**Background**

A small firm builds special-purpose machines to order, each for a single customer. Its customers make short metal pins and check their length by hand, which is slow and lets mistakes through. They need a floor-standing rotary table test machine that stands at the end of a packing bench. One operator feeds it by hand; it measures every pin and separates good from bad.

**Goals**

- Take pins 5 to 6 mm in diameter and 10 to 12.5 mm long, and judge their length to 0.05 mm.
- Handle 25 pins a minute.
- Collect good and rejected pins separately. A single fault must not let a reject in among the good ones unnoticed.
- Carry up to 0.1 kg at each workholding place, and lift a gauge of up to 2 kg, so that later customers' parts can be tested.
- Let the operator see results and counts.

**Constraints**

- Volume: two machines a year. It is a middle-priced product: cost matters, but no tooling can be paid off.
- Floor space: 1000 mm wide and 750 mm deep at most, supply lines not counted. Mass: 130 kg at most.
- The work surface continues the bench, 800 mm above the floor, within 10 mm.
- Supply: 230 V single phase, 250 W at most, and workshop air at 6 bar.
- The operator's hands are close to the work all day. No moving part within reach may press a finger with more than 50 N.
- The edge of the work surface takes 300 N from a leaning hand. The guard takes a push of 150 N at its top.
- One lockable switch within the operator's reach stops all drives and cuts mains and air.
- Dry indoor workshop. Wearing and bought parts must be replaceable with ordinary tools.

## Design

**What 2.4 seconds and 50 newtons decide**

At 25 pins a minute I have 2.4 s a pin. A gauge stroke of 30 mm at 100 mm/s takes 0.3 s each way; with 0.2 s each way for valve and settling, gauging takes 1.0 s. A shuttle with one nest would also need about 0.5 s in and 0.5 s out, which leaves 0.4 s for the operator to load. That is too little, so loading and gauging must overlap on a stepping dial.

I need six stops: load, check that a pin is there, gauge, drop good, drop reject, check that the nest is empty. I take eight, which leaves a free stop on either side of the gauge. The nests lie on a 304 mm circle in a 320 mm dial. A fixed ring of 580 mm surrounds it, and the operator pushes pins down its conical lip into the nests. The dial runs 1 mm clear of the ring.

The finger limit rules out stiff drives wherever a hand can reach. Each axis therefore gets its own force limit, and the front stays open for loading. A guard with clear panes covers the rear and the right.

**Stepping the dial**

I compare a Geneva wheel with a barrel cam. An eight-slot Geneva moves during 135° of its driver's turn, so a step in 0.56 s needs 4.2 rad/s. The dial then starts with tan 22.5° × 4.2² = 7 rad/s² all at once and ends as abruptly, which jolts the loose pins at every stop. With the cam, the acceleration builds up from zero. The cam steps over 300° and dwells for 60°. A 1340 rpm motor through 15:1 gives 89 rpm, so a turn takes 0.67 s. With 0.23 s for starting and braking and 1.0 s for gauging, a cycle takes 1.9 s, or 31 a minute.

The laden dial has about 0.06 kg m² and peaks at 14 rad/s², so it needs 0.8 N m. The 90 W motor gives 0.64 × 15 × 0.75 = 7 N m at the cam shaft. At the cam's steepest point that becomes 7 / 0.26 = 27 N m at the dial, or 175 N at a nest. That breaks the limit, so an overload clutch sits between indexer and dial: four sprung balls in vee notches, letting go at 4 to 5 N m. The drive then presses a finger with at most 5 / 0.152 = 33 N at a nest, or 5 / 0.1145 = 44 N at the blades under the dial; the moving dial's momentum comes on top. There are eight notches, so the dial always re-engages at a true stop.

Two 16 mm rollers straddle the cam's straight rib in the dwell and lock the dial without a pin. The rib is ground, with 0.015 mm a side, which is 0.03 × 152 / 45 = 0.1 mm at the nests. The slanted flanks are only milled and hardened, and have 0.15 mm a side. To keep the rollers from crossing that play, a bronze pad presses on the carrier's rim with 300 N and drags 300 × 0.1 × 0.054 = 1.6 N m, more than slowing the dial takes. Square to its arm, a roller sees at most (5 + 1.6) / 0.045 = 147 N.

The carrier turns in a crossed roller bearing rated at 29.5 kN static. A 300 N hand on the dial's rim loads it with about 1.3 kN. I make the indexer myself so that it fits the 125 mm between deck and dial. I haven't compared its price with a bought one.

**Gauging without crushing**

A 16 mm cylinder pushing the gauge directly would press with 201 mm² × 0.3 MPa = 60 N at 3 bar. So the piston only lifts the slide, by a collar. Going down, the slide follows by its own weight of 2.6 N and a soft spring, which gives at most 6.5 N when the slide is held. That is 9 N on a finger, or 29 N with a 2 kg gauge. At 3.5 bar the piston would pull the head up with 151 mm² × 0.35 MPa = 53 N, more than a finger may take. I therefore lock the regulator at 3 bar: that gives 45 N, still twice the 22 N of slide and gauge.

The bought inductive probe is linear within 0.02 mm. Pins stand on a fixed stainless track under the dial, and a steel anvil backs the track from the same column that carries the head. The measuring loop thus bypasses the indexer. The probe's 3 mm tip has 1.6 mm of room a side in the 6.2 mm nest bore.

**Two ways out**

At each outlet a 9 mm wide gate fills a gap in the track, and a 12 mm cylinder draws it back 10 mm. It closes with 113 mm² × 0.3 MPa = 34 N. The good outlet comes first, so a gate stuck open could pass rejects into the good bin. A switch on each cylinder therefore has to report its gate shut before the dial steps, and a ring sensor under each chute confirms every drop. Blades under the dial confirm its position, and one longer foot marks nest one, so a clutch that slipped by whole notches is noticed within one turn of the dial. All pins on the dial are then rejected, and the good bin must be checked again.

**Frame, materials and shop work**

Two machines a year pay for no moulds or patterns. The base is slotted aluminium profile, sawn and tapped. A welded frame would need machining after welding to seat the deck. The 15 mm deck and 20 mm ring are routed aluminium; in steel they would add nearly 40 kg (7.4 litres × 5.1 kg) and break the mass limit.

- The dial is milled aluminium. Its nests are stainless 420, which is harder, since pins rub there.
- Cam and shaft are 42CrMo4. The housing is milled and bored from a block of cast iron, with dowels that are pressed into one piece and slip into the other.
- Sheet parts are laser cut; the steel cabinet is then folded, welded and powder coated. Panes are routed polycarbonate. The hood and a small sensor cap are printed in PA12.

Bearings, gearmotor, cylinders, guide, probe, sensors and switchgear are bought.

**Lines, assembly and service**

The cabinet hangs on the right, with the touch panel and the main switch on its top. Most sensor leads gather at a distributor on the deck, and one trunk goes on to the controller. Each cylinder has two 4 mm hoses. Nothing on the dial is wired.

The base comes first, then the deck with its posts. The indexer is built aside and lowered onto its dowels; ring, track and gates follow as one unit, then the head, dial, cabinet and guard. For service the dial lifts out from under the raised probe, whose tip stands 17 mm above it. The station's setting isn't touched.

**Check against the brief**

- **Pin sizes:** met. The 6.2 mm nest bore takes 6 mm pins, and the probe is pressed in by 1 to 3.5 mm of its 5 mm.
- **Length to 0.05 mm:** to be tested. The probe uses 0.02 of it.
- **25 a minute:** 31 calculated, to be tested with an operator.
- **Separate collection, one fault noticed:** met in the layout for gates and clutch, whose faults are still to be provoked in a test. Met for the probe by a stop in the controller: a drift shows only when a master pin is measured, so the controller counts out each good bin and then stops until the master pin reads right; if it doesn't, that bin is measured again.
- **0.1 kg a place, 2 kg gauge:** met; the step's 0.8 N m with eight full places is below the clutch's 4 N m, and 45 N lifts the 22 N of slide and gauge.
- **Results in view:** met, on the touch panel.
- **Floor space:** met, 863 × 647 mm over locks, feet and cable gland.
- **Mass:** met by estimate, 103 to 114 kg; to be weighed.
- **Work surface:** met, 803 mm.
- **Dry workshop:** met; apart from stainless, no made part that lies open is bare steel.
- **250 W:** about 90 / 0.6 + 24 × 2 = 200 W, to be measured. Single phase and 6 bar are met: the inverter makes the motor's three phases, and the air is used at 3 bar.
- **50 N on a finger:** open for the moving dial, otherwise to be tested. By calculation the sinking head gives 29 N at worst, the dial's drive 33 N at a nest or 44 N at a blade, and the gate 34 N. But at mid-step the laden dial carries ½ × 0.06 × 2.5² = 0.19 J, which the 17 N left at a nest stop only in 11 mm; a trapped finger yields less. Before release the inverter must slow the step, for which each cycle has 0.5 s, and the blow must be worked out again. The rising head pulls with 151 mm² × 0.3 MPa = 45 N, and its step stops 18 mm short of the mount above. The clutch's setting and the locked regulator must be tested on each machine.
- **300 N on the edge:** met. It tips with 300 × 0.125 = 38 N m against at least 167 N m from the machine's weight. The ring reaches 133 mm past its nearest posts there; the 40 N m that follow stress it below 10 MPa.
- **150 N on the guard:** met with the feet bolted down. 150 × 1.235 = 185 N m about the feet is 18 N m more than the 167 N m counted on above, so an M8 bolt through each foot's outer hole holds the machine to the floor. Medium thread locker, put on at levelling, keeps the feet from turning in the uprights. Two feet together then have to hold 18 / 0.46 = 39 N. The bolts and their anchors aren't in the model yet; they come with the machine, which must not be used before they are in. One post alone sees 87 N m at its foot, about 5 kN in its M8 screw, which takes 210 MPa × 36.6 mm² = 7.7 kN even in the softest stainless grade, and the top rails share that.
- **One lockable switch:** met. In the cabinet's front wall its centre could be at most 618 mm above the floor, and a standing operator would have to bend for it. It therefore looks up from a housing at the front of the cabinet's top, where its handle reaches 803 mm, level with the work surface. It also vents the air, so a raised head can sink.
- **Ordinary tools:** met, with a puller for the cam shaft's bearings. Welded hinges would miss this, so the cabinet's are held by M4 screws from inside, out of reach while the door is locked. On the door the screws lie behind the seal, which is peeled back there to reach them.
- **Cost:** not costed; parts and shop hours must be priced before release, and the indexer compared with a bought one. The cam is the dearest risk, and the drag pad is a wearing part, in exchange for unground flanks, whose life is still to be worked out.

design.py (build123d, millimetres) builds the pieces and their assembly, and ends with product, the parts list, where each made piece names the folder of its shop programs. Its other words: bodies: what moves as one, the first standing still; joins: how the copies of a body hold; joints: a tree, each at 0 in the pose drawn; stops: copies that meet at the end of a range; couples: gears, screws, belts and cables; followers: pushed along until they touch; springs: their two ends; cables: drawn only; order: each copy with the way it comes from, and how far; show: about six seconds of the product at work; pushed: stays until it is moved on; yearly: how many are made in a year; spec: the ratings, loads, sizes and flows of such a product; drives: what moves each axis; tools: tool points with their payload; unit: two parts of one bought reducer or screw; tolerances: datums, sizes and fits that matter, by piece. Part 1 of 5:

FILE: design.py
"""Rotary table test machine: a barrel-cam indexer steps eight nests under a gauging probe, and two gates sort the parts into bins."""

import math
from functools import cache
from itertools import groupby

from build123d import *

# The origin lies on the floor, under the dial's axis.
# The parts on test are metal pins 5 to 6 across and 10 to 12.5 long, which are sorted by their length

# Slot profile, 40 series with slot 8
PROFILE, PROFILE_EDGE, CORE_D = 40, 4, 6.8
SLOT_W, SLOT_LIP, SLOT_ROOM, SLOT_WALL, SLOT_DEEP = 8.2, 4.5, 20, 7, 12.3
VOID, VOID_AT = 5.5, 14.75  # hollow corners
BEND_IN, BEND_OUT, BEND_ANGLE, BEND_CORE = 40, 80, 45, 58  # sector profile R40/80-45
HALF, BEND_MID = PROFILE / 2, (BEND_IN + BEND_OUT) / 2

# Base
FRAME_W, FRAME_D, LEFT, FRONT = 500, 600, -185, -285
RIGHT, REAR = LEFT + FRAME_W, FRONT + FRAME_D
SPAN_W, SPAN_D = FRAME_W - 2 * PROFILE, FRAME_D - 2 * PROFILE
FRAME_LOW, DECK_Z, DECK_T, LOW_RAIL_Z = 35, 655, 15, 105
FRAME_TOP = DECK_Z - DECK_T
TOP_RAIL_Z = FRAME_TOP - PROFILE
RAIL_SLOTS = (LOW_RAIL_Z, TOP_RAIL_Z - HALF, TOP_RAIL_Z + HALF)
KEY_HOLE_D, RAIL_THREAD, FOOT_THREAD = 7, 20, 40  # for the rail screws' key, under the slot strips
FOOT_D, FOOT_H, FOOT_STUD = 80, 24, 45
FOOT_BOLTS, FOOT_SEAT = [(0, -29), (0, 29)], (17, 6)  # the outer hole takes an M8 floor bolt, clear of the upright
PANEL_T, PANEL_GAP, PANEL_LOW, PANEL_HIGH = 3, 1, LOW_RAIL_Z + HALF, TOP_RAIL_Z - PROFILE
PANEL_SCREW_IN, PANEL_SCREW_UP = 100, 103
BLOCK_OUT, BLOCK_L, BLOCK_W, BLOCK_SCREW = 24, 20, 26, 11
LABEL_W, LABEL_H, LABEL_T, LABEL_SCREWS, LABEL_X = 78, 52, 1, 66, LEFT + 81
STRIP_WALL, STRIP_BARB = 1, 0.4
DECK_SCREWS = [(x, y) for x in (-65, 215) for y in (FRONT + HALF, REAR - HALF)] + [(LEFT + HALF, -230), (LEFT + HALF, 260), (RIGHT - HALF, 100), (RIGHT - HALF, 260)]
BUSH_AT, BUSH_D, BUSH_BARB = (135, 165), 44, 0.5  # cable way
DECK_EARTH_AT, SADDLE_EAR = (230, -150), 14

# Guard: rear, slanted, side and slanted bay, clockwise from the square post
GUARD_H, CAP_T, PANE_T = 600, 4, 4
BAY_REAR, BAY_SLANT, BAY_SIDE = 284, 135, 249
BAY_SPANS = (BAY_REAR, BAY_SLANT, BAY_SIDE, BAY_SLANT)
GUARD_TOP = DECK_Z + GUARD_H
PANE_LOW, PANE_HIGH, CLIP_LOW, CLIP_HIGH = 750, GUARD_TOP - PROFILE, 835, 1130
REAR_PANE_LOW, REAR_CLIP_LOW = 660, 740
ANGLE_LEG = 25  # inner corner connectors
POST_KEY_L, POST_KEY_W, POST_KEY_H, POST_KEY_SCREW, POST_KEY_ROUND = 18, 24, 10, 9, 10  # at the front post's foot; its tongue stands in the slot

# Ring
RING_D, RING_T, POST_D, POST_L, POST_R, POST_THREAD = 580, 20, 22, 128, 245, 20
POST_ANGLES = (25, 70, 110, 130, -130, -110, -70, -25)
RING_Z = DECK_Z + POST_L
CONE_TOP_D, CONE_LOW_D, CONE_DEEP, RING_EDGE = 400, 340, 13, 1
NOTCH_W, NOTCH_END, NOTCH_CORNER, POST_RELIEF = 64, 230, 9, 2

# Dial and nests
STOPS, DIAL_D, DIAL_T, DIAL_GAP, DIAL_EDGE = 8, 320, 10, 1, 0.5
STEP = 360 / STOPS
DIAL_Z = RING_Z + RING_T - CONE_DEEP - DIAL_T
DIAL_BOLT_R, DIAL_BOLT_ANGLES, DIAL_PIN_ANGLES, PIN_D, PIN_TIGHT, PIN_SNUG = 55, range(15, 360, 60), (45, 225), 6, 5.98, 5.99
PIN_SLIP = 6.02  # a dowel is pressed into one piece and slips into the other
DIAL_PIN_PLACE = 0.02  # the position zone of the dowel holes in dial and hub
NEST_R, NEST_BOSS_D, NEST_BORE, NEST_SCREWS = 152, 11, 6.2, [(x, y) for x in (-1, -20) for y in (-14, 14)]
NEST_IN, NEST_OUT, NEST_W, NEST_T, NEST_EDGE = -26, 7, 40, 6.2, 0.3
MOUTH_D, MOUTH_ANGLE, BEAM_W, BEAM_H = 9.8, 60, 2.5, 4  # the nest's funnel, and the slot under it for the light barriers' beam
STUD_R = 149
STUD_TIP_R, STUD_W, STUD_SINK, FIT = 116, 10, 1, 0.04  # the studs reach inward, to a circle that neither nests nor parts cross
STUD_BRIDGE, BLADE_W, BLADE_L, HOME_R = 2, 1.2, 3, 136  # each stud's blade darkens a light barrier within 0.3 degrees, 0.8 at the nest; one stud's foot reaches over the home sensor

# Track and gates under the dial
TRACK_IN, TRACK_OUT, TRACK_T, TRACK_DROP, EAR_R, EAR_W = 132, 168, 3, 10, 206, 16
TRACK_Z = RING_Z - TRACK_DROP - TRACK_T
EAR_ANGLES = [STEP / 2 + k * STEP for k in range(STOPS)]
HOME_ANGLE, POSITION_ANGLE, FORK_ANGLES = *EAR_ANGLES[3:5], (180, 270)  # nest 1 (inductive); dial in position, part present and nest empty (light barriers)
BARRIER_GAP, BARRIER_ARM, BARRIER_W, BARRIER_FOOT, BARRIER_SET, BARRIER_SCREWS = 6, 4, 18, 3.5, 1, [(138, -5), (138, 5)]  # set in the dwell, by its slotted holes
FORK_IN, FORK_GAP, FORK_ARM, FORK_BACK, FORK_TOP, FORK_SCREWS = 109, 60, 10, 12.5, DIAL_Z - 1, [(138, 0), (162, 0)]
GATE_ANGLES = (0, -STEP)  # good, reject
GATE_W, GATE_TIP, GATE_STROKE, GATE_PLAY, GATE_AXIS_Z = 9, 146, 10, 0.4, 763
WING_W, WING_L, WING_T, WING_PLAY = 16, 22, 3, 0.1  # the gate slides on its wings in the chute, under the track
SHOULDER_D, SHOULDER_L, GATE_WASHER, GATE_FLOAT, GATE_END_PLAY = 4, 6, 0.5, 0.5, 0.2  # the lug floats on a shoulder screw, so the rod doesn't set the gate's height
RAMP_H, RAMP_ANGLE = 0.5, 15  # on the edges of gate and track that the parts cross
CHUTE_IN, CHUTE_OUT, CHUTE_W, CHUTE_Z, CHUTE_STEP, CHUTE_D = 138, 200, 42, 752, 186, 11
CHUTE_CHANNEL, CHUTE_GUIDE, CHUTE_CORNER = 168, 184, 3.5
CHUTE_SCREWS, SEAT_SCREWS, DROP_SCREWS = [[(x, s * y) for s in (-1, 1)] for x, y in ((193, 15), (162, 15), (181, 8))]
DROP_T, DROP_W, DROP_L, DROP_BORE, DROP_THREAD = 9, 24, 48, 12, 5.5
DROP_FREE, DROP_FREE_END, SEAT_SINK = 10, 176, 0.5  # the chute stands back, so that no metal lies within 12 of the ring sensor's coil
TUBE_D, TUBE_BORE, TUBE_SINK, TUBE_PLAY = 15, 11.5, 2, 0.1  # a plastic tube leads the parts across that gap

# Barrel-cam indexer
CAM_X, CAM_Z, CAM_D, CAM_L, CAM_ROOT_D, CAM_FILLET, CAM_BORE = -42, 697, 64, 64, 39, 3, 25
DWELL, DWELL_PLAY, FLANK_LEAN = 60, 0.015, 1.3  # a side: the ground rib fills the gap between two rollers through the whole dwell
RUN_PLAY, ENTRY_PLAY = 0.15, 0.2  # the slanted flanks are milled and hardened, not ground, and have this room a side; a drag brake preloads the rollers onto one of them
# A bronze pad presses on the carrier's rim with 300 N and drags 1.6 N m. Slowing the laden dial takes 0.9 N m at most, so the roller never leaves the driving flank.
PAD_Z, PAD_D, PAD_L, PAD_NOSE, PAD_GROOVE = 737, 14, 13, (11, 1.5), (11.6, 6, 8)  # the groove takes an O-ring 11 x 1.5
DRAG_WIRE, DRAG_D, DRAG_COILS, DRAG_FREE, DRAG_L = 2.5, 13.5, 5, 29, 24
DRAG_CAP_W, DRAG_CAP_H, DRAG_CAP_FLOOR, DRAG_CAP_BORE, DRAG_SCREWS, DRAG_THREAD = 44, 20, 2, 14.5, [(0, -16), (0, 16)], 10
STAR_R, ROLLER_D, ROLLER_H, ROLLER_STUD, ROLLER_SHANK = 45, 16, 11.5, 16, 8  # KR16: the plain shank stands in a reamed seat, the thread above it
CARRIER_Z, CARRIER_D, CARRIER_T, NECK_D, NECK_TOP, NECK_BOLT_R = 731, 108, 16, 45, 764, 14
CASE_LEFT, CASE_RIGHT, CASE_HALF, CASE_CORNER, CASE_H, CASE_FLOOR = -86, 70, 74, 30, 93, 8
CASE_ROOM_D, TROUGH_W, TROUGH_L, CASE_FILLET = 112, 70, 88, 12
CORD_R, CORD_LEFT, CORD_CORNER, CORD_DEEP = 60.5, -80.5, 30, 1.6  # the cover's O-ring 140 x 2, squeezed by 20 %
FOOT_T, FOOT_LEFT, FOOT_RIGHT = 12, -104, 72
CASE_BOLTS, CASE_PINS = [(x, s * y) for x, y in ((-95, 52), (63, 65)) for s in (-1, 1)], [(-95, -26), (-95, 26)]
COVER_BOLTS, COVER_PINS = [(x, s * y) for x, y in ((-77, 65), (52, 50)) for s in (-1, 1)], [(-2, -67), (-2, 67)]
PIN_SLOT_L = 7  # in foot and cover the first dowel locates; the second only clocks, in a slot that points at the first
FILL_Z, DRAIN_Z, OIL_THREAD, PLUG_RING = 76, 20, 16, 1
GLASS_D, GLASS_THREAD, BREATHER_AT = 16, 9, (-70, 0)  # gear oil stands up to the cam's axis, in the middle of the sight glass; it isn't drawn
COVER_Z, COVER_T, COVER_SEAT, NECK_SEAL_D, SEAL_W = DECK_Z + CASE_H, 10, 2, 60, 7
COVER_SINK, RELIEF_D, RELIEF = 5, 92, 1
SLEW_BORE, SLEW_D, SLEW_H, SLEW_PITCH, SLEW_IN_R, SLEW_OUT_R = 55, 120, 15, 85, 32.5, 52.5  # crossed roller bearing 55 x 120 x 15
SLEW_Z = COVER_Z + COVER_T - COVER_SEAT
FLANGE_Z, FLANGE_T, FLANGE_LAND_D, FLANGE_SPIGOT, FLANGE_SINK = SLEW_Z + SLEW_H, 13, 78, 10, 9.5
FLANGE_TOP = FLANGE_Z + FLANGE_T
SEAT_D, CUP_Y, SIDE_BOLT_R, SIDE_THREAD, SIDE_SEAL_D = 47, 67, 31, 12, 35  # taper roller bearings 30204 and 32005
SHIM_BORE, SHIM_T = 37, 0.5  # DIN 988, picked at assembly: the pair sets the bearings' preload and the cam's place
SPIGOT_END = CUP_Y + SHIM_T - CASE_HALF
FRONT_BORE, FRONT_T, FRONT_B, REAR_BORE, REAR_T = 20, 15.25, 14, 25, 15
LID_D, LID_T, ADAPTER_D, ADAPTER_T, ADAPTER_FLAT = 76, 10, 116, 14, 46
O_RING, O_GROOVE_W, O_GROOVE_D, O_GROOVE_AT = 2, 2.5, 43.8, 2
COLLAR_D, NOSE_D, TAIL_SEAL_D, TAIL_D, SHAFT_FRONT, SHAFT_REAR, NUT_T = 32, 18, 24, 14, -106, 120, 6
NUT_Y = -CUP_Y + FRONT_T - FRONT_B
CAM_KEY, TAIL_KEY, KEY_SEATS, TAIL_KEY_Y = (8, 7, 32), (5, 5, 25), (4, 3), 104  # DIN 6885 A
FLAG_Y, FLAG_T, FLAG_HUB_D, FLAG_R, FLAG_ANGLE, FLAG_FLAT = -99, 10, 34, 20, DWELL - 15, 1  # the sensor also sees 5 degrees of each ramp
FLAG_CAP_BORE, FLAG_CAP_WALL, FLAG_CAP_L, FLAG_CAP_EAR, FLAG_CAP_EAR_T, FLAG_CAP_ANGLES = 45, 3, 27, 10, 4, (45, 225)  # shuts in the shaft's nose, the flag and the sensor's face
BRACKET_T, BRACKET_W, BRACKET_FOOT, BRACKET_X, BRACKET_SCREWS = 3, 24, 42, -80, (-22, -35)
GEAR_W, GEAR_HALF, GEAR_BACK, WORM_X, GEAR_FLANGE, GEAR_RATIO = 63, 40, 57, -30, 55, 15  # worm gearbox size 30
GEAR_BOLTS = [(z, x) for x in (-44, 27) for z in (-27, 27)]
GEAR_Y = CASE_HALF + ADAPTER_T + GEAR_W / 2
GEAR_WAY_W, GEAR_WAY_X, GEAR_WAY_END = 118, -57, 194  # pulled off its shaft, the gearmotor can be lowered into the base
MOTOR_D, MOTOR_L, MOTOR_BOX, MOTOR_BOX_OUT, MOTOR_RPM = 110, 205, 72, 95, 1340  # IEC 56 B14 with brake

# Overload clutch: four sprung balls in the dial's hub sit in notches of the output flange, which has one for each stop.
# A step takes 1.2 N m; the balls let go between 4 and 5 N m, which is 33 N at a nest and, with the drag brake, 150 N on a roller at most. The hub runs greased.
CLUTCH_D, CLUTCH_BORE, CLUTCH_H, CLUTCH_LIP, CLUTCH_LIP_D, CLUTCH_PLAY = 132, 94, 12, 2.5, 80, 0.04
CLUTCH_END_PLAY = 0.2  # of the flange's ground rim between the hub's lip and the dial: four times the scatter of the two sizes, so the dial's screws never clamp it
CLUTCH_Z, CLUTCH_SINK, FLANGE_D = FLANGE_TOP - CLUTCH_H, FLANGE_TOP - DIAL_Z, CLUTCH_BORE - CLUTCH_PLAY
PLUNGER_ANGLES, PLUNGER_Z, PLUNGER_BACK = range(0, 360, 90), 778.7, 0.2
PLUNGER_L, BALL_D, BALL_OUT, DETENT_DEEP, DETENT_ROOT = 16, 4.5, 1.5, 2, 1.6  # ball plunger M8 x 16; the notches are vees of 90 degrees

# Test station
STATION_W, COLUMN_Y, COLUMN_T, COLUMN_TOP = 36, 195, 20, 950
COLUMN_BOLTS = [(x, COLUMN_Y + COLUMN_T / 2) for x in (-9, 9)]
COLUMN_PINS, COLUMN_PIN_D, COLUMN_PIN_TIGHT, COLUMN_PIN_SLIP = [(s * 14, COLUMN_Y + COLUMN_T / 2 + s * 5.5) for s in (-1, 1)], 4, 3.98, 4.02
HOOD_W, HOOD_FRONT, HOOD_H, HOOD_WALL, HOOD_EDGE, HOOD_HOLE = 38, 158, 72, 1.5, 4, (26, 16)
MOUNT_LOW, MOUNT_TOP, WINDOW_W, WINDOW_TOP, WINDOW_DEEP, WINDOW_CORNER, ROD_HOLE = 905, 963, 26, 931, 3, 2, 13
SLEEVE_W, SLEEVE_FRONT, SLEEVE_TOP, SLEEVE_CORNER = 33, 163, 940, 6.5  # the slide's upper end never leaves the mount, so no gap opens over it
ROD_Y, STROKE, RAM_STROKE = 176, 25, 30  # the slide stands on its stop while the piston runs on
SLIDE_W, SLIDE_FRONT, SLIDE_BACK, SLIDE_LOW, SLIDE_TOP, SLIDE_STEP_Z, SLIDE_STEP, SLIDE_SINK = 32, 162, 186, 843, 932, 887, 2, 7  # lowered, it stays 28 over dial and anvil
NOSE_W, NOSE_FRONT, NOSE_T, CLIP_Z = 22, 139, 12, 863
SLIT_W, SLIT_END, PINCH_Y, PINCH_L = 2.5, 159, 143.5, 20  # the nose clamps the probe's shank
RAIL_Z, RAIL_L, RAIL_PITCH, RAIL_W, RAIL_H, GUIDE_H, CARRIAGE_Z, CARRIAGE_SEAT = 855, 100, 25, 12, 8, 13, 870, 36  # miniature rail 12
CARRIAGE_HOLES = [(x, z) for x in (-10, 10) for z in (-7.5, 7.5)]
RAIL_HOLES = [(k - 1.5) * RAIL_PITCH for k in range(4)]
PROBE_D, PROBE_H, PROBE_STEM, PROBE_OUT, PROBE_GIVE, PROBE_SHANK = 18, 14, 12, 10, 5, 8  # the usual 8 h6 shank of gauges; the parts press the tip in by 1 to 3.5
CLIP_EAR, CLIP_OUT, CLIP_THREAD, REAR_CLIP_Z = 6, 2.5, 6, 892
# The piston only lifts the slide, by the collar of its push rod. What sends the slide down is its weight of 2.6 N and a spring of 0.1 N/mm inside it, preloaded to 3.5 N:
# wherever a finger or a lying part stops the head, the piston runs on and the head presses with under 10 N
SPRING_BORE, SPRING_WIRE, SPRING_D, SPRING_COILS, SPRING_FREE = 8.5, 0.6, 7.5, 40, 104
PUSH_D, PUSH_TOP, PUSH_COLLAR, PUSH_SLOT, PUSH_Z, PUSH_SINK = 6, 8, (8, 4), 1.5, 924, (9, 4.5)  # the sink takes the piston rod's end
ANVIL_W, ANVIL_H, ANVIL_FRONT, ANVIL_SEAT, ANVIL_BOLTS, ANVIL_THREAD = 24, 28, 140, 2, (7, 21), 10
HEEL_FRONT, HEEL_BACK, HEEL_H = TRACK_OUT + 1, COLUMN_Y - 0.5, 20
# The stop rod never leaves the heel's bore, and meets its screw deep inside. The screw is set and locked from under the anvil, with the head in place
STOP_D, STOP_BORE, STOP_AF, STOP_COLLAR, STOP_PLUG, STOP_DIP, STOP_L, STOP_THREAD = 8, 8.5, 12, 3, (10, 8), 6, 25, 12
HEAD_CYL, GATE_CYL, ROD_OUT, PORT_IN = (29, 65, 18, 8, 7, 4, 10), (27.5, 45, 16, 6, 5, 3, 8), 4.5, 6  # body, length, holes, rod, its flats, thread and depth
MAGNET_AT = 17.5  # of a piston that is drawn in, from the cylinder's rear face
PLUG_Z, PLUG_L, PLUG_D, PLUG_OUT = 949, 80, 24, 14  # in-line connector on the second guard post

# Bins and their tray
BIN_L, BIN_W, BIN_H, BIN_WALL, BIN_R, BIN_FRONT, BIN_SOLE, BIN_ASIDE = 175, 100, 75, 2, 125, 40, 168, 5
BIN_RIBS = (20, 118)
TRAY_H, TRAY_FLOOR, TRAY_LIP, TRAY_CORNER, TRAY_PLAY, TRAY_EDGE = 25, 10, 2, 7, 1, 3
TRAY_OUTLINE = [(45, -247), (251, -247), (312, -186), (312, 65), (120, 65), (120, -50), (45, -125)]
TRAY_SCREWS, TRAY_SINK, TRAY_SINK_D, TRAY_SLEEVE, TRAY_WASHER = [(118, -221), (262, -76)], 8, 14, 10, 1.6

# Cabinet
CABINET, CABINET_DEEP, CABINET_TOP, SHEET, RETURN = 600, 234, 652, 1.5, 18
CABINET_LOW, CABINET_Y = CABINET_TOP - CABINET, FRONT + CABINET / 2
CABINET_Z, OPENING_X = CABINET_TOP - CABINET / 2, RIGHT + CABINET_DEEP
DOOR_GAP, DOOR_T, DOOR_OPEN = 4, 14, 180
DOOR_SEAL_W, DOOR_SEAL_H, DOOR_SEAL_IN = 10, 19, 4.5
DOOR_SEAL_Z = (SHEET + DOOR_T + DOOR_GAP - DOOR_SEAL_H) / 2
LOCK_Y, LOCK_Z, HINGE_D, HINGE_Z = FRONT + 45, 222, 14, 220
LOCK_D, LOCK_AF, LOCK_HOLE, LOCK_HOLE_AF = 22, 20, 22.5, 20.2  # the usual cut-out for a quarter-turn lock
HINGE_AT = (OPENING_X - DOOR_GAP, FRONT + CABINET + HINGE_D / 2 + 0.5)
HINGE_L, HINGE_EYE, HINGE_PIN = 40, 36, 8  # the pins pass through the eyes and carry circlips, so the locked door can't be lifted off
HINGE_SCREW_X, HINGE_SCREWS = 14, (9, 27)  # from inside, into the hinges' threads
CIRCLIP_AT, CIRCLIP_T, CIRCLIP_GROOVE, CIRCLIP_SLOT = HINGE_EYE + 0.3, 0.8, 7.6, 0.9  # DIN 471
SWITCH_X, SWITCH_Y, SWITCH_Z, SWITCH_PLATE, SWITCH_HOLE, SWITCH_SCREWS = 435, -247, 762, 67, 22.5, [(-18, 0), (18, 0)]
SWITCH_BOX, SWITCH_WAY = 70, 62  # the switch looks up from a housing on the cabinet's top; its block and wires pass through an opening below
TOUCH_AT, TOUCH, TOUCH_CUT, TOUCH_T = (428, -101), (158, 214), (141, 197), 5
CABINET_BOLTS = [(CABINET_Y + y, z) for y in (-200, 200) for z in (RAIL_SLOTS[0], RAIL_SLOTS[2])]

# Inside the cabinet and the base
PLATE_W, PLATE_H, PLATE_T, PLATE_Z, PLATE_OFF, PLATE_EDGE = 540, 415, 2.5, 387, 12, 18
PLATE_X = RIGHT + SHEET + PLATE_OFF + PLATE_T
PLATE_STUDS = [(CABINET_Y + s * (PLATE_W / 2 - PLATE_EDGE), PLATE_Z + t * (PLATE_H / 2 - PLATE_EDGE)) for s in (-1, 1) for t in (-1, 1)]
ROW_LOW, ROW_HIGH, DIN_L, DIN_W, DIN_H, DIN_SCREWS = 295, 505, 460, 35, 7.5, (-215, 0, 215)  # EN 60715
DUCT_Z, DUCT_W, DUCT_H, DUCT_PITCH, DUCT_SLOT = 405, 40, 60, 20, 9
DEVICES = {  # place along the rail, row, width, height, depth
    "Breaker": (-165, ROW_HIGH, 36, 90, 70), "Power supply": (-105, ROW_HIGH, 50, 125, 115), "PLC": (15, ROW_HIGH, 110, 100, 75), "Safety relay": (125, ROW_HIGH, 45, 100, 115),
    "Inverter": (-145, ROW_LOW, 68, 142, 108), "Brake relay": (-85, ROW_LOW, 16, 80, 70), "Test amplifier": (-45, ROW_LOW, 23, 100, 110), "Terminals": (35, ROW_LOW, 100, 56, 47),
    "Contactor": (135, ROW_LOW, 45, 58, 73), "Earth terminals": (-198, ROW_LOW, 30, 56, 47)}
CONTACTOR_PITCH = 60
GLAND_YS, SMALL_GLAND_YS, GLAND_Z, GLAND_HOLE, SMALL_GLAND_HOLE, MAINS_AT = (-145, -85, -5, 35, 75), (-45, -115), 155, 20.5, 12.5, (435, REAR, 120)
EARTH_AT, DOOR_EARTH_AT = (170, GLAND_Z), (270, GLAND_Z)
AIR_Y, AIR_W, AIR_T, AIR_LOW, AIR_HIGH = 185, 160, 4, LOW_RAIL_Z - 15, RAIL_SLOTS[1] + 15
AIR_X = RIGHT - PROFILE - AIR_T
AIR_BOLTS = [(AIR_Y + y, z) for y in (-55, 55) for z in RAIL_SLOTS[:2]]
VALVES_Z, VALVE_PITCH, AIR_UNIT_SCREWS = 465, 20, (-62, 62)
HUB_AT, HUB_L, HUB_W, HUB_H, HUB_PITCH = (68, 150), 130, 30, 18, 18

# The air service unit hangs outside on the left panel, where it can be locked, read and drained
SERVICE_ALONG, SERVICE_Z, GROMMET_HOLE, SERVICE_WAYS = 410, 440, 12, [(40, 34), (40, -60)]  # ways through the panel for its hose and its leads

X, Y, Z = Vector(1, 0, 0), Vector(0, 1, 0), Vector(0, 0, 1)
UP, DOWN = (Align.CENTER, Align.CENTER, Align.MIN), (Align.CENTER, Align.CENTER, Align.MAX)
PITCH = {3: 0.5, 4: 0.7, 5: 0.8, 6: 1, 8: 1.25, 10: 1.5}
CLEARANCE = {3: 3.4, 4: 4.5, 5: 5.5, 6: 6.6, 8: 9}
CAP_HEAD = {3: (5.5, 2.5), 4: (7, 3), 5: (8.5, 4), 6: (10, 5), 8: (13, 6)}  # ISO 4762: head, key
BUTTON_HEAD = {3: (5.7, 2), 4: (7.6, 2.5), 5: (9.5, 3), 8: (14, 5)}  # ISO 7380
SUNK_KEY, SUNK_HEAD = {4: 2.5, 5: 3, 8: 5}, 2.24  # ISO 10642
COUNTERBORE, SINK = {3: 6, 4: 7.5, 5: 9.5, 6: 11}, {3: 3.5, 4: 4.5, 5: 5.5, 6: 6.5}
DEEP = {3: 8, 4: 10, 5: 12, 6: 14}  # blind threads
PIN_DEEP, LEAD_IN = 10, 0.5
EDGE_BREAK, BRUSHED = 0.3, 0.2  # cut edges that a hand meets: chamfered on the router, or brushed where a piece is too large to tumble


def polar(r, angle):
    return r * math.cos(math.radians(angle)), r * math.sin(math.radians(angle))


def circle_of(r, angles):
    return [polar(r, a) for a in angles]


def facing(at, z, x=None):
    return Plane(origin=at, z_dir=z, x_dir=x).location


def on_top(points, z):
    return [Pos(x, y, z) for x, y in points]


def underneath(points, z):
    return [facing((x, y, z), -Z, X) for x, y in points]


def brick(x0, x1, y0, y1, z0, z1, mode=Mode.ADD):
    with Locations(((x0 + x1) / 2, (y0 + y1) / 2, (z0 + z1) / 2)):
        Box(abs(x1 - x0), abs(y1 - y0), abs(z1 - z0), mode=mode)


def peg(places, d, height):
    with Locations(*places):
        Cylinder(d / 2, height, align=UP)


def drill(places, d, depth):
    with Locations(*places):
        Cylinder(d / 2, depth, align=DOWN, mode=Mode.SUBTRACT)


def tap(places, d, depth):
    """A blind thread, with its core hole three pitches deeper."""
    drill(places, d, depth)
    drill(places, round(d - PITCH[d] + 0.01, 1), depth + 3 * PITCH[d])


def dowel_hole(places, d):
    drill(places, d, PIN_DEEP)
    drill(places, round(d - 0.2, 1), PIN_DEEP + 2)


def dowel_slot(at):
    """Lies along y."""
    with BuildSketch() as slot:
        with Locations(at):
            SlotOverall(PIN_SLOT_L, PIN_SLIP, rotation=90)
    return slot.sketch


def counterbore(places, d, through, sink):
    drill(places, CLEARANCE[d], through)
    drill(places, COUNTERBORE[d], sink)


def countersink(places, d, through):
    drill(places, CLEARANCE[d], through)
    lead_in(places, CLEARANCE[d], (SUNK_HEAD * d - CLEARANCE[d]) / 2)


def lead_in(places, d, size):
    with Locations(*places):
        Cone(d / 2, d / 2 + size, size, align=DOWN, mode=Mode.SUBTRACT)


def outline(points, plane=Plane.XY):
    with BuildSketch(plane) as sketch:
        with BuildLine():
            Polyline(*points, close=True)
        make_face()
    return sketch.sketch


def spin(points, mode=Mode.ADD):
    """Revolves (radius, height) points about z."""
    revolve(outline(points, Plane.XZ), Axis.Z, mode=mode)


def hexagon(af, z0, z1, mode=Mode.ADD):
    with BuildSketch(Plane.XY.offset(z0)) as sketch:
        RegularPolygon(af / 2, 6, major_radius=False)
    extrude(sketch.sketch, z1 - z0, mode=mode)


# The four sides of the base and the four bays of the guard: x runs from post to post, y points outward.
SIDES = [Pos(RIGHT - PROFILE, FRONT + HALF) * Rot(0, 0, 180), Pos(LEFT + HALF, FRONT + PROFILE) * Rot(0, 0, 90), Pos(LEFT + PROFILE, REAR - HALF), Pos(RIGHT - HALF, REAR - PROFILE) * Rot(0, 0, -90)]
SIDE_SPANS = (SPAN_W, SPAN_D, SPAN_W, SPAN_D)
BAYS, BENDS = [SIDES[2]], []
for bay_span in BAY_SPANS:
    BENDS.append(BAYS[-1] * Pos(bay_span, -BEND_MID) * Rot(0, 0, 90 - BEND_ANGLE))
    BAYS.append(BENDS[-1] * Rot(0, 0, -90) * Pos(0, BEND_MID))
SQUARE_POST = (LEFT + HALF, REAR - HALF)
BEND_CORE_AT = polar(BEND_CORE, BEND_ANGLE / 2)
GUARD_BOLTS = [SQUARE_POST] + [tuple((bend * Pos(*BEND_CORE_AT)).position)[:2] for bend in BENDS]
POSTS = circle_of(POST_R, POST_ANGLES)
GATES = [Rot(0, 0, a) for a in GATE_ANGLES]
NESTS = [Rot(0, 0, k * STEP) * Pos(NEST_R, 0) for k in range(STOPS)]
STUDS = circle_of(STUD_R, EAR_ANGLES)
FORKS = [Rot(0, 0, a) for a in FORK_ANGLES]
POST_KEY_AT = Pos(0, 0, DECK_Z) * BAYS[4]
POST_KEY_HOLE = [tuple((POST_KEY_AT * Pos(POST_KEY_SCREW, 0)).position)[:2]]
CAM_AXIS = facing((CAM_X, 0, CAM_Z), Y, Z)  # z along the cam shaft, x up
MOTOR_AT = (CAM_X + WORM_X, GEAR_Y)
HUB_SCREWS = [(HUB_AT[0], HUB_AT[1] + s * (HUB_L / 2 - 6)) for s in (-1, 1)]
SADDLES = [Pos(-110, 204), Pos(94, 35) * Rot(0, 0, 90)]  # hold the sensors' leads on the deck
SADDLE_SCREWS = [tuple((saddle * Pos(0, SADDLE_EAR)).position)[:2] for saddle in SADDLES]


# ---------------------------------------------------------------- frame and guard

def slot_points():
    floor = SLOT_ROOM / 2 - (SLOT_DEEP - SLOT_WALL)
    side = [(SLOT_W / 2, 1), (SLOT_W / 2, -SLOT_LIP), (SLOT_ROOM / 2, -SLOT_LIP), (SLOT_ROOM / 2, -SLOT_WALL), (floor, -SLOT_DEEP)]
    return [(-x, y) for x, y in side] + side[::-1]


@cache
def profile_section(cells):
    """40 x 40, or with two cells 40 x 80."""
    cores = [(k - (cells - 1) / 2) * PROFILE for k in range(cells)]
    slots = [Pos(0, cells * HALF), Rot(0, 0, 180) * Pos(0, cells * HALF)] + [Pos(0, y) * Rot(0, 0, a) * Pos(0, HALF) for y in cores for a in (90, -90)]
    with BuildSketch() as section:
        RectangleRounded(PROFILE, cells * PROFILE, PROFILE_EDGE)
        with Locations(*slots):
            Polygon(*slot_points(), align=None, mode=Mode.SUBTRACT)
        with Locations(*[(0, y) for y in cores]):
            Circle(CORE_D / 2, mode=Mode.SUBTRACT)
        with GridLocations(2 * VOID_AT, 2 * (VOID_AT + cores[-1]), 2, 2):
            RectangleRounded(VOID, VOID, 1.5, mode=Mode.SUBTRACT)
        if cells == 2:
            web = [(17.5, 7.5), (11, 7.5), (4.5, 14), (-4.5, 14), (-11, 7.5), (-17.5, 7.5)]
            Polygon(*web, *[(-x, -y) for x, y in web], align=None, mode=Mode.SUBTRACT)
    return section.sketch


def sector(grow=0):
    with BuildSketch() as section:
        with BuildLine():
            CenterArc((0, 0), BEND_IN, 0, BEND_ANGLE)
            CenterArc((0, 0), BEND_OUT, 0, BEND_ANGLE)
            for a in (0, BEND_ANGLE):
                Line(polar(BEND_IN, a), polar(BEND_OUT, a))
        make_face()
        fillet(section.vertices(), PROFILE_EDGE / 2)
        if grow:
            offset(amount=grow)
    return section.sketch


@cache
def sector_section():
    with BuildSketch() as section:
        add(sector())
        with Locations(Pos(BEND_MID, 0) * Rot(0, 0, 180), Rot(0, 0, BEND_ANGLE) * Pos(BEND_MID, 0)):
            Polygon(*slot_points(), align=None, mode=Mode.SUBTRACT)
        with Locations(BEND_CORE_AT):
            Circle(CORE_D / 2, mode=Mode.SUBTRACT)
        with Locations(Rot(0, 0, BEND_ANGLE / 2)):  # hollows
            with Locations((70, 0)):
                RectangleRounded(10, 28, 3, mode=Mode.SUBTRACT)
            with Locations((47, 0)):
                RectangleRounded(7, 16, 2, mode=Mode.SUBTRACT)
    return section.sketch


KEY_HOLES = [facing(way * HALF + Z * (z - FRAME_LOW), way) for z in RAIL_SLOTS for way in (X, Y)]


def make_upright():
    with BuildPart() as upright:
        extrude(profile_section(1), FRAME_TOP - FRAME_LOW)
        tap(underneath([(0, 0)], 0), 10, FOOT_THREAD)
        drill(KEY_HOLES, KEY_HOLE_D, PROFILE)
    return upright.part


def frame_rail(cells, length):
    cores = [(0, (k - (cells - 1) / 2) * PROFILE) for k in range(cells)]
    with BuildPart() as rail:
        extrude(profile_section(cells), length)
        chamfer([edge for end in rail.faces().filter_by(Plane.XY) for edge in end.outer_wire().edges()], BRUSHED)
        drill(on_top(cores, length) + underneath(cores, 0), 8, RAIL_THREAD)
    return rail.part


def make_upper_cross_rail():
    return frame_rail(2, SPAN_W)


def make_upper_side_rail():
    return frame_rail(2, SPAN_D)


def make_lower_cross_rail():
    return frame_rail(1, SPAN_W)


def make_lower_side_rail():
    return frame_rail(1, SPAN_D)


def guard_rail(length):
    with BuildPart() as rail:
        extrude(profile_section(1), length)
    return rail.part


def make_rear_guard_rail():
    return guard_rail(BAY_REAR)


def make_slant_guard_rail():
    return guard_rail(BAY_SLANT)


def make_side_guard_rail():
    return guard_rail(BAY_SIDE)


def make_square_post():
    with BuildPart() as post:
        extrude(profile_section(1), GUARD_H)
        drill(underneath([(0, 0)], 0), 8, RAIL_THREAD)
    return post.part


def make_sector_post():
    with BuildPart() as post:
        extrude(sector_section(), GUARD_H)
        drill(underneath([BEND_CORE_AT], 0), 8, RAIL_THREAD)
    return post.part


def make_post_key():
    with BuildPart() as key:
        brick(0, POST_KEY_L, -POST_KEY_W / 2, POST_KEY_W / 2, 0, POST_KEY_H)
        fillet(key.edges().filter_by(Axis.Z).group_by(Axis.X)[-1], POST_KEY_ROUND)
        brick(-SLOT_LIP, 0, 0.1 - SLOT_W / 2, SLOT_W / 2 - 0.1, 0, POST_KEY_H)
        counterbore([Pos(POST_KEY_SCREW, 0, POST_KEY_H)], 5, POST_KEY_H, SINK[5])
    return key.part


BRACKET_HOLES = [(BRACKET_X + x, FLAG_Y) for x in BRACKET_SCREWS]


def make_deck():
    with BuildPart() as deck:
        with BuildSketch():
            with Locations((LEFT + FRAME_W / 2, FRONT + FRAME_D / 2)):
                RectangleRounded(FRAME_W, FRAME_D, PROFILE_EDGE)
        extrude(amount=DECK_T)
        chamfer(deck.edges().group_by(Axis.Z)[-1], RING_EDGE)
        with BuildSketch() as opening:  # the gearmotor hangs through here
            with Locations(MOTOR_AT):
                Circle(MOTOR_D / 2 + 3)
                with Locations((MOTOR_BOX_OUT / 2 - 4, -5)):
                    RectangleRounded(MOTOR_BOX_OUT + 14, MOTOR_BOX + 16, 9)
            with Locations((GEAR_WAY_X, GEAR_WAY_END)):
                RectangleRounded(GEAR_WAY_W, GEAR_WAY_END - GEAR_Y, 9, align=(Align.CENTER, Align.MAX))
        extrude(amount=DECK_T, mode=Mode.SUBTRACT)
        underside, top = deck.faces().filter_by(Plane.XY).sort_by(Axis.Z)
        chamfer(underside.edges() + top.inner_wires().edges(), EDGE_BREAK)
        countersink(on_top(DECK_SCREWS, DECK_T), 8, DECK_T)
        countersink(underneath(POSTS + GUARD_BOLTS, 0), 8, DECK_T)
        drill(on_top(COLUMN_BOLTS, DECK_T), CLEARANCE[6], DECK_T)
        drill(on_top(COLUMN_PINS, DECK_T), COLUMN_PIN_TIGHT, DECK_T)
        drill(on_top(POST_KEY_HOLE, DECK_T), 5, DECK_T)
        drill(on_top(CASE_BOLTS + TRAY_SCREWS + [DECK_EARTH_AT], DECK_T), 6, DECK_T)
        drill(on_top(CASE_PINS, DECK_T), PIN_TIGHT, DECK_T)
        drill(on_top(BRACKET_HOLES + HUB_SCREWS + SADDLE_SCREWS, DECK_T), 4, DECK_T)
        drill(on_top([BUSH_AT], DECK_T), BUSH_D, DECK_T)
    return deck.part


def panel_screws(span):
    """Along the side and above the floor."""
    upright = [(x, z) for x in (BLOCK_SCREW, span - BLOCK_SCREW) for z in (PANEL_LOW + PANEL_SCREW_UP, PANEL_HIGH - PANEL_SCREW_UP)]
    return upright + [(x, z) for z in (PANEL_LOW + BLOCK_SCREW, PANEL_HIGH - BLOCK_SCREW) for x in (PANEL_SCREW_IN, span - PANEL_SCREW_IN)]


def pane_screws(span, low):
    return [(x, z) for x in (BLOCK_SCREW, span - BLOCK_SCREW) for z in (low, CLIP_HIGH)]


def infill(span, low, high, thickness, screws):
    with BuildPart() as sheet:
        with BuildSketch():
            with Locations((span / 2, (high - low) / 2)):
                RectangleRounded(span - 2 * PANEL_GAP, high - low - 2 * PANEL_GAP, 2)
            with Locations(*[(x, z - low) for x, z in screws]):
                Circle(CLEARANCE[5] / 2, mode=Mode.SUBTRACT)
        extrude(amount=thickness)
    return sheet.part


def make_front_panel():
    return infill(SPAN_W, PANEL_LOW, PANEL_HIGH, PANEL_T, panel_screws(SPAN_W))


def make_side_panel():
    behind_unit = lambda points: on_top([(SERVICE_ALONG - x, SERVICE_Z - PANEL_LOW + y) for x, y in points], PANEL_T)
    with BuildPart() as panel:
        add(infill(SPAN_D, PANEL_LOW, PANEL_HIGH, PANEL_T, panel_screws(SPAN_D)))
        drill(behind_unit([(x, 0) for x in AIR_UNIT_SCREWS]), CLEARANCE[4], PANEL_T)
        drill(behind_unit(SERVICE_WAYS), GROMMET_HOLE, PANEL_T)
    return panel.part


def make_rear_pane():
    return infill(BAY_REAR, REAR_PANE_LOW, PANE_HIGH, PANE_T, pane_screws(BAY_REAR, REAR_CLIP_LOW))


def make_slant_pane():
    return infill(BAY_SLANT, PANE_LOW, PANE_HIGH, PANE_T, pane_screws(BAY_SLANT, CLIP_LOW))


def make_side_pane():
    return infill(BAY_SIDE, PANE_LOW, PANE_HIGH, PANE_T, pane_screws(BAY_SIDE, CLIP_LOW))


def make_rating_plate():
    with BuildPart() as plate:
        with BuildSketch():
            RectangleRounded(LABEL_W, LABEL_H, 2)
            with GridLocations(LABEL_SCREWS, PROFILE, 2, 2):
                Circle(CLEARANCE[4] / 2, mode=Mode.SUBTRACT)
        extrude(amount=LABEL_T)
    return plate.part


# ---------------------------------------------------------------- ring, dial and gates

def chamfered_round(d, length, edge):
    return [(0, 0), (d / 2 - edge, 0), (d / 2, edge), (d / 2, length - edge), (d / 2 - edge, length), (0, length)]


POST_SHAPE = chamfered_round(POST_D, POST_L, 0.5)


def make_ring_post():
    with BuildPart() as post:
        spin(POST_SHAPE)
        tap(on_top([(0, 0)], POST_L) + underneath([(0, 0)], 0), 8, POST_THREAD)
    return post.part


def points_of(places, points):
    return [tuple((place * Pos(x, y)).position)[:2] for place in places for x, y in points]


def gate_points(points):
    return points_of(GATES, points)


def make_ring():
    bore, ledge = DIAL_D / 2 + DIAL_GAP, RING_T - CONE_DEEP
    with BuildPart() as ring:
        spin([(bore, 0), (RING_D / 2, 0), (RING_D / 2, RING_T - RING_EDGE), (RING_D / 2 - RING_EDGE, RING_T), (CONE_TOP_D / 2, RING_T), (CONE_LOW_D / 2, ledge), (bore, ledge)])
        with BuildSketch():
            with Locations((0, NOTCH_END - NOTCH_W)):
                RectangleRounded(NOTCH_W, 2 * NOTCH_W, NOTCH_CORNER)
            with Locations(BENDS[3] * Pos(*polar(BEND_IN + HALF - POST_RELIEF, BEND_ANGLE / 2)) * Rot(0, 0, BEND_ANGLE / 2)):  # clears the front guard post
                RectangleRounded(PROFILE + 2 * POST_RELIEF, PROFILE + 10, NOTCH_CORNER)
        extrude(amount=RING_T, mode=Mode.SUBTRACT)
        underside = ring.faces().sort_by(Axis.Z).first
        inner_walls = ring.faces().filter_by(lambda face: face != underside and any(edge in face.edges() for edge in underside.inner_wires().edges()))
        chamfer(underside.edges() + inner_walls.edges().filter_by(lambda edge: edge.bounding_box().min.Z > ledge / 2), EDGE_BREAK)
        countersink(on_top(POSTS, RING_T), 8, RING_T)
        tap(underneath(circle_of(EAR_R, EAR_ANGLES) + gate_points(CHUTE_SCREWS), 0), 4, DEEP[4])
    return ring.part


def nest_points(points):
    return points_of(NESTS, points)


STUD_MID, STUD_SPAN = (STUD_R + STUD_TIP_R) / 2, STUD_R - STUD_TIP_R
STUD_SEAT_W, CLUTCH_SEAT_D = STUD_W + 0.1, CLUTCH_D + 0.2


def make_dial():
    with BuildPart() as dial:
        Cylinder(DIAL_D / 2, DIAL_T, align=UP)
        chamfer(dial.edges().group_by(Axis.Z)[-1], DIAL_EDGE)
        with BuildSketch():  # seats for the position studs
            with PolarLocations(STUD_MID, STOPS, EAR_ANGLES[0]):
                SlotCenterToCenter(STUD_SPAN, STUD_SEAT_W)
        extrude(amount=STUD_SINK, mode=Mode.SUBTRACT)
        drill(underneath([(0, 0)], 0), CLUTCH_SEAT_D, CLUTCH_SINK)
        lead_in(underneath([(0, 0)], 0), CLUTCH_SEAT_D, LEAD_IN)
        countersink(on_top(circle_of(DIAL_BOLT_R, DIAL_BOLT_ANGLES), DIAL_T), 5, DIAL_T)
        countersink(on_top(nest_points(NEST_SCREWS) + STUDS, DIAL_T), 4, DIAL_T)
        drill(on_top(circle_of(DIAL_BOLT_R, DIAL_PIN_ANGLES), DIAL_T), PIN_SLIP, DIAL_T)
        drill(on_top(nest_points([(0, 0)]), DIAL_T), NEST_BOSS_D, DIAL_T)
    return dial.part


MOUTH_DEEP = (MOUTH_D - NEST_BORE) / 2 / math.tan(math.radians(MOUTH_ANGLE / 2))


def make_nest():
    with BuildPart() as nest:
        with BuildSketch():
            with Locations(((NEST_IN + NEST_OUT) / 2, 0)):
                RectangleRounded(NEST_OUT - NEST_IN, NEST_W, 5)
        extrude(amount=-NEST_T)
        Cylinder((NEST_BOSS_D - FIT) / 2, DIAL_T, align=UP)
        chamfer(nest.edges().group_by(Axis.Z)[-1], NEST_EDGE)
        drill([Pos(0, 0, DIAL_T)], NEST_BORE, DIAL_T + NEST_T)
        with Locations((0, 0, DIAL_T)):
            Cone(NEST_BORE / 2, MOUTH_D / 2, MOUTH_DEEP, align=DOWN, mode=Mode.SUBTRACT)
        brick(NEST_IN, NEST_OUT, -BEAM_W / 2, BEAM_W / 2, -NEST_T, BEAM_H - NEST_T, Mode.SUBTRACT)
        drill(on_top(NEST_SCREWS, 0), 4, NEST_T)
    return nest.part


STUD_H = NEST_T + STUD_SINK


def stud(foot_r):
    """About its screw: a foot that reaches in to this radius, a bridge, and the blade that hangs from it."""
    with BuildPart() as body:
        with BuildSketch(Plane.XY.offset(STUD_H)):
            with Locations((-STUD_SPAN / 2, 0)):
                SlotCenterToCenter(STUD_SPAN, STUD_W)
        extrude(amount=-STUD_BRIDGE)
        with BuildSketch():
            with Locations(((foot_r - STUD_R) / 2, 0)):
                SlotCenterToCenter(STUD_R - foot_r, STUD_W) if foot_r < STUD_R else Circle(STUD_W / 2)
            with Locations((-STUD_SPAN, 0)):
                Rectangle(BLADE_L, BLADE_W)
        extrude(amount=STUD_H - STUD_BRIDGE)
        drill([Pos(0, 0, STUD_H)], 4, STUD_H)
    return body.part


def make_position_stud():
    return stud(STUD_R)


def make_home_stud():
    return stud(HOME_R)


RAMP_L, GATE_SLOT = RAMP_H / math.tan(math.radians(RAMP_ANGLE)), GATE_W + 2 * GATE_PLAY
HOME_AT, BARRIER_AT = polar(HOME_R, HOME_ANGLE), Rot(0, 0, POSITION_ANGLE)
BARRIER_HOLES = points_of([BARRIER_AT], BARRIER_SCREWS)
TRACK_THREADS = gate_points(SEAT_SCREWS) + points_of(FORKS, FORK_SCREWS)

def make_track():
    """Nothing but the two gates breaks the parts' path."""
    half, start = GATE_SLOT / 2, GATE_TIP - GATE_PLAY
    slot = [(half, 0), (half, TRACK_T - RAMP_H), (half + RAMP_L, TRACK_T)]
    with BuildPart() as track:
        with BuildSketch():
            Circle(TRACK_OUT)
            with PolarLocations((EAR_R + TRACK_IN) / 2, STOPS, EAR_ANGLES[0]):
                SlotCenterToCenter(EAR_R - TRACK_IN, EAR_W)
            Circle(TRACK_IN, mode=Mode.SUBTRACT)
            with Locations(HOME_AT):
                Circle(EAR_W / 2)
        extrude(amount=TRACK_T)
        chamfer(track.edges().filter_by(Plane.XY), BRUSHED)
        for gate in GATES:
            extrude(outline(slot + [(-y, z) for y, z in slot[::-1]], Plane(gate * Plane.YZ.offset(start).location)), TRACK_OUT - TRACK_IN, mode=Mode.SUBTRACT)
        drill(on_top(circle_of(EAR_R, EAR_ANGLES), TRACK_T), CLEARANCE[4], TRACK_T)
        drill(on_top(TRACK_THREADS, TRACK_T), 4, TRACK_T)
        drill(on_top(BARRIER_HOLES, TRACK_T), 3, TRACK_T)
        drill(on_top([HOME_AT], TRACK_T), 8, TRACK_T)  # M8 x 1
    return track.part


ROD_END = CHUTE_OUT - ROD_OUT - GATE_STROKE
GATE_END, GATE_LUG, GATE_EYE = ROD_END - GATE_WASHER - GATE_END_PLAY / 2, SHOULDER_L - GATE_END_PLAY, SHOULDER_D + 2 * GATE_FLOAT
GATE_TOP, GATE_SOLE = TRACK_Z + TRACK_T - GATE_AXIS_Z, TRACK_Z - WING_T - GATE_AXIS_Z


def make_gate():
    """About the piston rod's axis, at the lug's outer face."""
    tip, side = GATE_TIP - GATE_END, [(GATE_W / 2, GATE_SOLE), (GATE_W / 2, GATE_TOP - RAMP_H), (GATE_W / 2 - RAMP_L, GATE_TOP)]
    with BuildPart() as gate:
        extrude(outline(side + [(-y, z) for y, z in side[::-1]], Plane.YZ), tip)
        brick(tip, tip + WING_L, -WING_W / 2, WING_W / 2, GATE_SOLE, GATE_SOLE + WING_T - WING_PLAY)
        brick(-GATE_LUG, 0, -GATE_W / 2, GATE_W / 2, -GATE_SOLE, GATE_SOLE)
        drill([facing((0, 0, 0), X)], GATE_EYE, GATE_LUG)
    return gate.part


GATE_CYLINDER_HOLES = [facing((CHUTE_OUT, s * GATE_CYL[2] / 2, GATE_AXIS_Z + s * GATE_CYL[2] / 2 - CHUTE_Z), X) for s in (-1, 1)]
CHANNEL_W, CHANNEL_FLOOR, GUIDE_W = GATE_W + 1, GATE_AXIS_Z - 5 - CHUTE_Z, WING_W + 2 * WING_PLAY


def make_chute():
    """Guides the gate and carries its cylinder; parts fall through its bore. The origin lies under the dial's axis."""
    high, seat = RING_Z - CHUTE_Z, TRACK_Z - CHUTE_Z
    with BuildPart() as chute:
        brick(CHUTE_IN, CHUTE_OUT, -CHUTE_W / 2, CHUTE_W / 2, 0, seat)
        brick(CHUTE_STEP, CHUTE_OUT, -CHUTE_W / 2, CHUTE_W / 2, 0, high)
        with BuildSketch(Plane.XY.offset(seat - WING_T)):
            RectangleRounded(2 * CHUTE_GUIDE, GUIDE_W, CHUTE_CORNER)
        extrude(amount=WING_T, mode=Mode.SUBTRACT)
        with BuildSketch(Plane.XY.offset(CHANNEL_FLOOR)):
            with Locations((CHUTE_OUT, 0)):
                SlotOverall(2 * (CHUTE_OUT - CHUTE_CHANNEL), CHANNEL_W)
        extrude(amount=high, mode=Mode.SUBTRACT)
        drill([Pos(NEST_R, 0, seat)], CHUTE_D, high)
        brick(CHUTE_IN, DROP_FREE_END, -CHUTE_W / 2, CHUTE_W / 2, 0, DROP_FREE, Mode.SUBTRACT)
        drill(underneath([(NEST_R, 0)], DROP_FREE), TUBE_D + TUBE_PLAY, TUBE_SINK)
        counterbore(underneath(CHUTE_SCREWS, 0), 4, high, SINK[4])
        counterbore(underneath(SEAT_SCREWS, DROP_FREE), 4, high, SEAT_SINK)
        tap(underneath(DROP_SCREWS, 0), 3, DROP_THREAD)
        tap(GATE_CYLINDER_HOLES, 3, DEEP[3])
    return chute.part


def chamfered_tube(d, bore, z0, z1, edge=0.5):
    r, b = d / 2, bore / 2
    return [(b + edge, z0), (r - edge, z0), (r, z0 + edge), (r, z1 - edge), (r - edge, z1), (b + edge, z1), (b, z1 - edge), (b, z0 + edge)]


TUBE_L = DROP_FREE + TUBE_SINK - TUBE_PLAY
TUBE_SHAPE = chamfered_tube(TUBE_D, TUBE_BORE, 0, TUBE_L, 0.3)


def make_drop_tube():
    """Stands on the ring sensor, with its upper end in the chute."""
    with BuildPart() as tube:
        spin(TUBE_SHAPE)
    return tube.part


def make_tray():
    with BuildPart() as tray:
        with BuildSketch() as plan:
            add(outline(TRAY_OUTLINE))
            fillet(plan.vertices(), TRAY_CORNER)
            for bend in BENDS[2:]:  # open notches for two guard posts
                with Locations(bend * Rot(0, 0, BEND_ANGLE / 2) * Pos(BEND_IN - 4, 0)):
                    RectangleRounded(2 * BEND_MID, BEND_MID + 4, TRAY_CORNER, align=(Align.MIN, Align.CENTER), mode=Mode.SUBTRACT)
            with Locations(*POSTS):
                Circle(POST_D / 2 + TRAY_PLAY, mode=Mode.SUBTRACT)
        extrude(amount=TRAY_H)
        fillet(tray.faces().sort_by(Axis.Z)[-1].outer_wire().edges(), TRAY_EDGE)
        for floor, length in ((TRAY_FLOOR + TRAY_LIP, 2 * BIN_L), (TRAY_FLOOR, BIN_SOLE + 2 * TRAY_PLAY)):  # the way out, and the seat behind its lip
            with BuildSketch(Plane.XY.offset(floor)):
                with Locations(*[gate * Pos(BIN_R - TRAY_PLAY, BIN_ASIDE) for gate in GATES]):
                    RectangleRounded(length, BIN_W + 2 * TRAY_PLAY, TRAY_CORNER, align=(Align.MIN, Align.CENTER))
            extrude(amount=TRAY_H, mode=Mode.SUBTRACT)
        drill(on_top(TRAY_SCREWS, TRAY_H), TRAY_SINK_D, TRAY_SINK)
        drill(on_top(TRAY_SCREWS, TRAY_H), TRAY_SLEEVE + 0.2, TRAY_H)
    return tray.part


# ---------------------------------------------------------------- indexer

def modified_sine(u):
    if u <= 1 / 8:
        return (math.pi * u - math.sin(4 * math.pi * u) / 4) / (4 + math.pi)
    if u <= 7 / 8:
        return (2 + math.pi * u - 9 / 4 * math.sin((4 * u + 1) * math.pi / 3)) / (4 + math.pi)
    return (4 + math.pi * u - math.sin(4 * math.pi * u) / 4) / (4 + math.pi)


def roller_place(turn):
    """Across and along the cam, after so many degrees from the middle of a dwell."""
    steps, rest = divmod(turn, 360)
    moved = modified_sine(min(max((rest - DWELL / 2) / (360 - DWELL), 0), 1))
    x, y = polar(STAR_R, STEP * (steps + moved - 0.5))
    return -CAM_X - x, y


def flank(angle, r, side):
    """How far the passing roller reaches along the cam, at this angle and radius of its groove. On the flank that faces the rib, the play opens only beyond the dwell."""
    running = min(max(abs(angle - (0 if side > 0 else 360)) / (DWELL / 2) - 1, 0), 1)
    size = ROLLER_D / 2 + DWELL_PLAY + (RUN_PLAY - DWELL_PLAY) * math.sin(math.pi / 2 * running) ** 2

    def reach(past):
        across, along = roller_place(angle + past)
        left = size ** 2 - (polar(r, past)[1] - across) ** 2
        return side * along + math.sqrt(left) if left > 0 else -math.inf

    best = max(range(-60, 61, 2), key=reach)
    for step in (1, 0.5, 0.25, 0.125):
        best = max((best - step, best, best + step), key=reach)
    return reach(best)


def groove_section(angle):
    """Each flank is the rollers' envelope, so they bear along a line. Before and after its working turn the groove is eased, and its walls don't overhang."""
    root, out = CAM_ROOT_D / 2, CAM_D / 2 + 1
    foot, bulge = root + CAM_FILLET, CAM_FILLET * (1 - math.sqrt(0.5))
    point = lambda r, z: Vector(*polar(r, -angle), z)
    eased = math.sin(math.pi / 2 * min(max((abs(angle - 180) - 180 - DWELL / 2) / DWELL, 0), 1)) ** 2

    def wall(side):
        radii = [out + k / 3 * (foot - out) for k in range(4)]
        reach = [min(flank(angle, r, side), flank(angle, out, side) + k / 3 * FLANK_LEAN) for k, r in enumerate(radii)]
        return [(r, side * (reach[k] + eased * (max(reach[k:]) - reach[k] + ENTRY_PLAY))) for k, r in enumerate(radii)]

    front, rear = wall(-1), wall(1)[::-1]
    low, high = front[-1][1], rear[0][1]
    floor = point(root, low + CAM_FILLET), point(root, high - CAM_FILLET)
    curve = lambda points: Edge.make_spline([point(*p) for p in points], parameters=range(len(points)))
    return Wire([curve(front), Edge.make_three_point_arc(point(foot, low), point(root + bulge, low + bulge), floor[0]), Edge.make_line(*floor),
                 Edge.make_three_point_arc(floor[1], point(root + bulge, high - bulge), point(foot, high)), curve(rear), Edge.make_line(point(*rear[-1]), point(*front[0]))])


GROOVE_TURNS = (-330, 0, 360, 660)
CAM_SHAPE = chamfered_tube(CAM_D, CAM_BORE, -CAM_L / 2, CAM_L / 2)
CAM_KEYWAY = CAM_BORE / 2 + 3.3
TRIM_R, TRIM_W, TRIM_DEEP, TRIM_FROM, TRIM_SWEEP = 28, 16, 6, 112, 30  # takes off the ribs' feather ends
CAM_ENDS = [Pos(0, 0, -CAM_L / 2), facing((0, 0, CAM_L / 2), -Z, X)]


@cache
def make_cam():
    with BuildPart() as cam:
        Cylinder(CAM_D / 2, CAM_L, rotation=(0, 0, 45))
        for start, end in zip(GROOVE_TURNS, GROOVE_TURNS[1:]):
            add(Solid.make_loft([groove_section(angle) for angle in range(start, end + 1, 10)]), mode=Mode.SUBTRACT)
        with BuildSketch(*map(Plane, CAM_ENDS)):
            SlotArc(Edge.make_circle(TRIM_R, start_angle=TRIM_FROM, end_angle=TRIM_FROM + TRIM_SWEEP), TRIM_W)
        extrude(amount=TRIM_DEEP, mode=Mode.SUBTRACT)
        drill([Pos(0, 0, CAM_L / 2)], CAM_BORE, CAM_L)
        lead_in([Pos(0, 0, CAM_L / 2)] + underneath([(0, 0)], -CAM_L / 2), CAM_BORE, 0.5)
        brick(0, CAM_KEYWAY, -CAM_KEY[0] / 2, CAM_KEY[0] / 2, -CAM_L, CAM_L, Mode.SUBTRACT)
    return cam.part


def stepped(start, steps, edge=0.5):
    """A shaft from (diameter, where it ends) pairs, with a chamfer on each outside corner."""
    points, z, sizes = [(0, start)], start, [0] + [d for d, _ in steps] + [0]
    for (d, end), before, after in zip(steps, sizes, sizes[2:]):
        first, last = [min(edge, (d - other) / 2) for other in (before, after)]
        points += [(d / 2 - first, z), (d / 2, z + first)] if first > 0 else [(d / 2, z)]
        points += [(d / 2, end - last), (d / 2 - last, end)] if last > 0 else [(d / 2, end)]
        z = end
    return [p for k, p in enumerate(points) if p != points[k - 1]] + [(0, z)]


THREAD_RELIEF, RELIEF_NECK = 2, 18.4
SHAFT_STEPS = [(NOSE_D, NUT_Y - NUT_T - 2), (FRONT_BORE, NUT_Y - 1), (RELIEF_NECK, NUT_Y - 1 + THREAD_RELIEF), (FRONT_BORE + 0.015, 1 - CAM_L / 2), (CAM_BORE - 0.01, CAM_L / 2),
               (COLLAR_D, CUP_Y - REAR_T), (REAR_BORE + 0.015, CUP_Y), (TAIL_SEAL_D, CASE_HALF + ADAPTER_T - 2), (TAIL_D - 0.02, SHAFT_REAR)]
SHAFT_SHAPE = stepped(SHAFT_FRONT, SHAFT_STEPS)
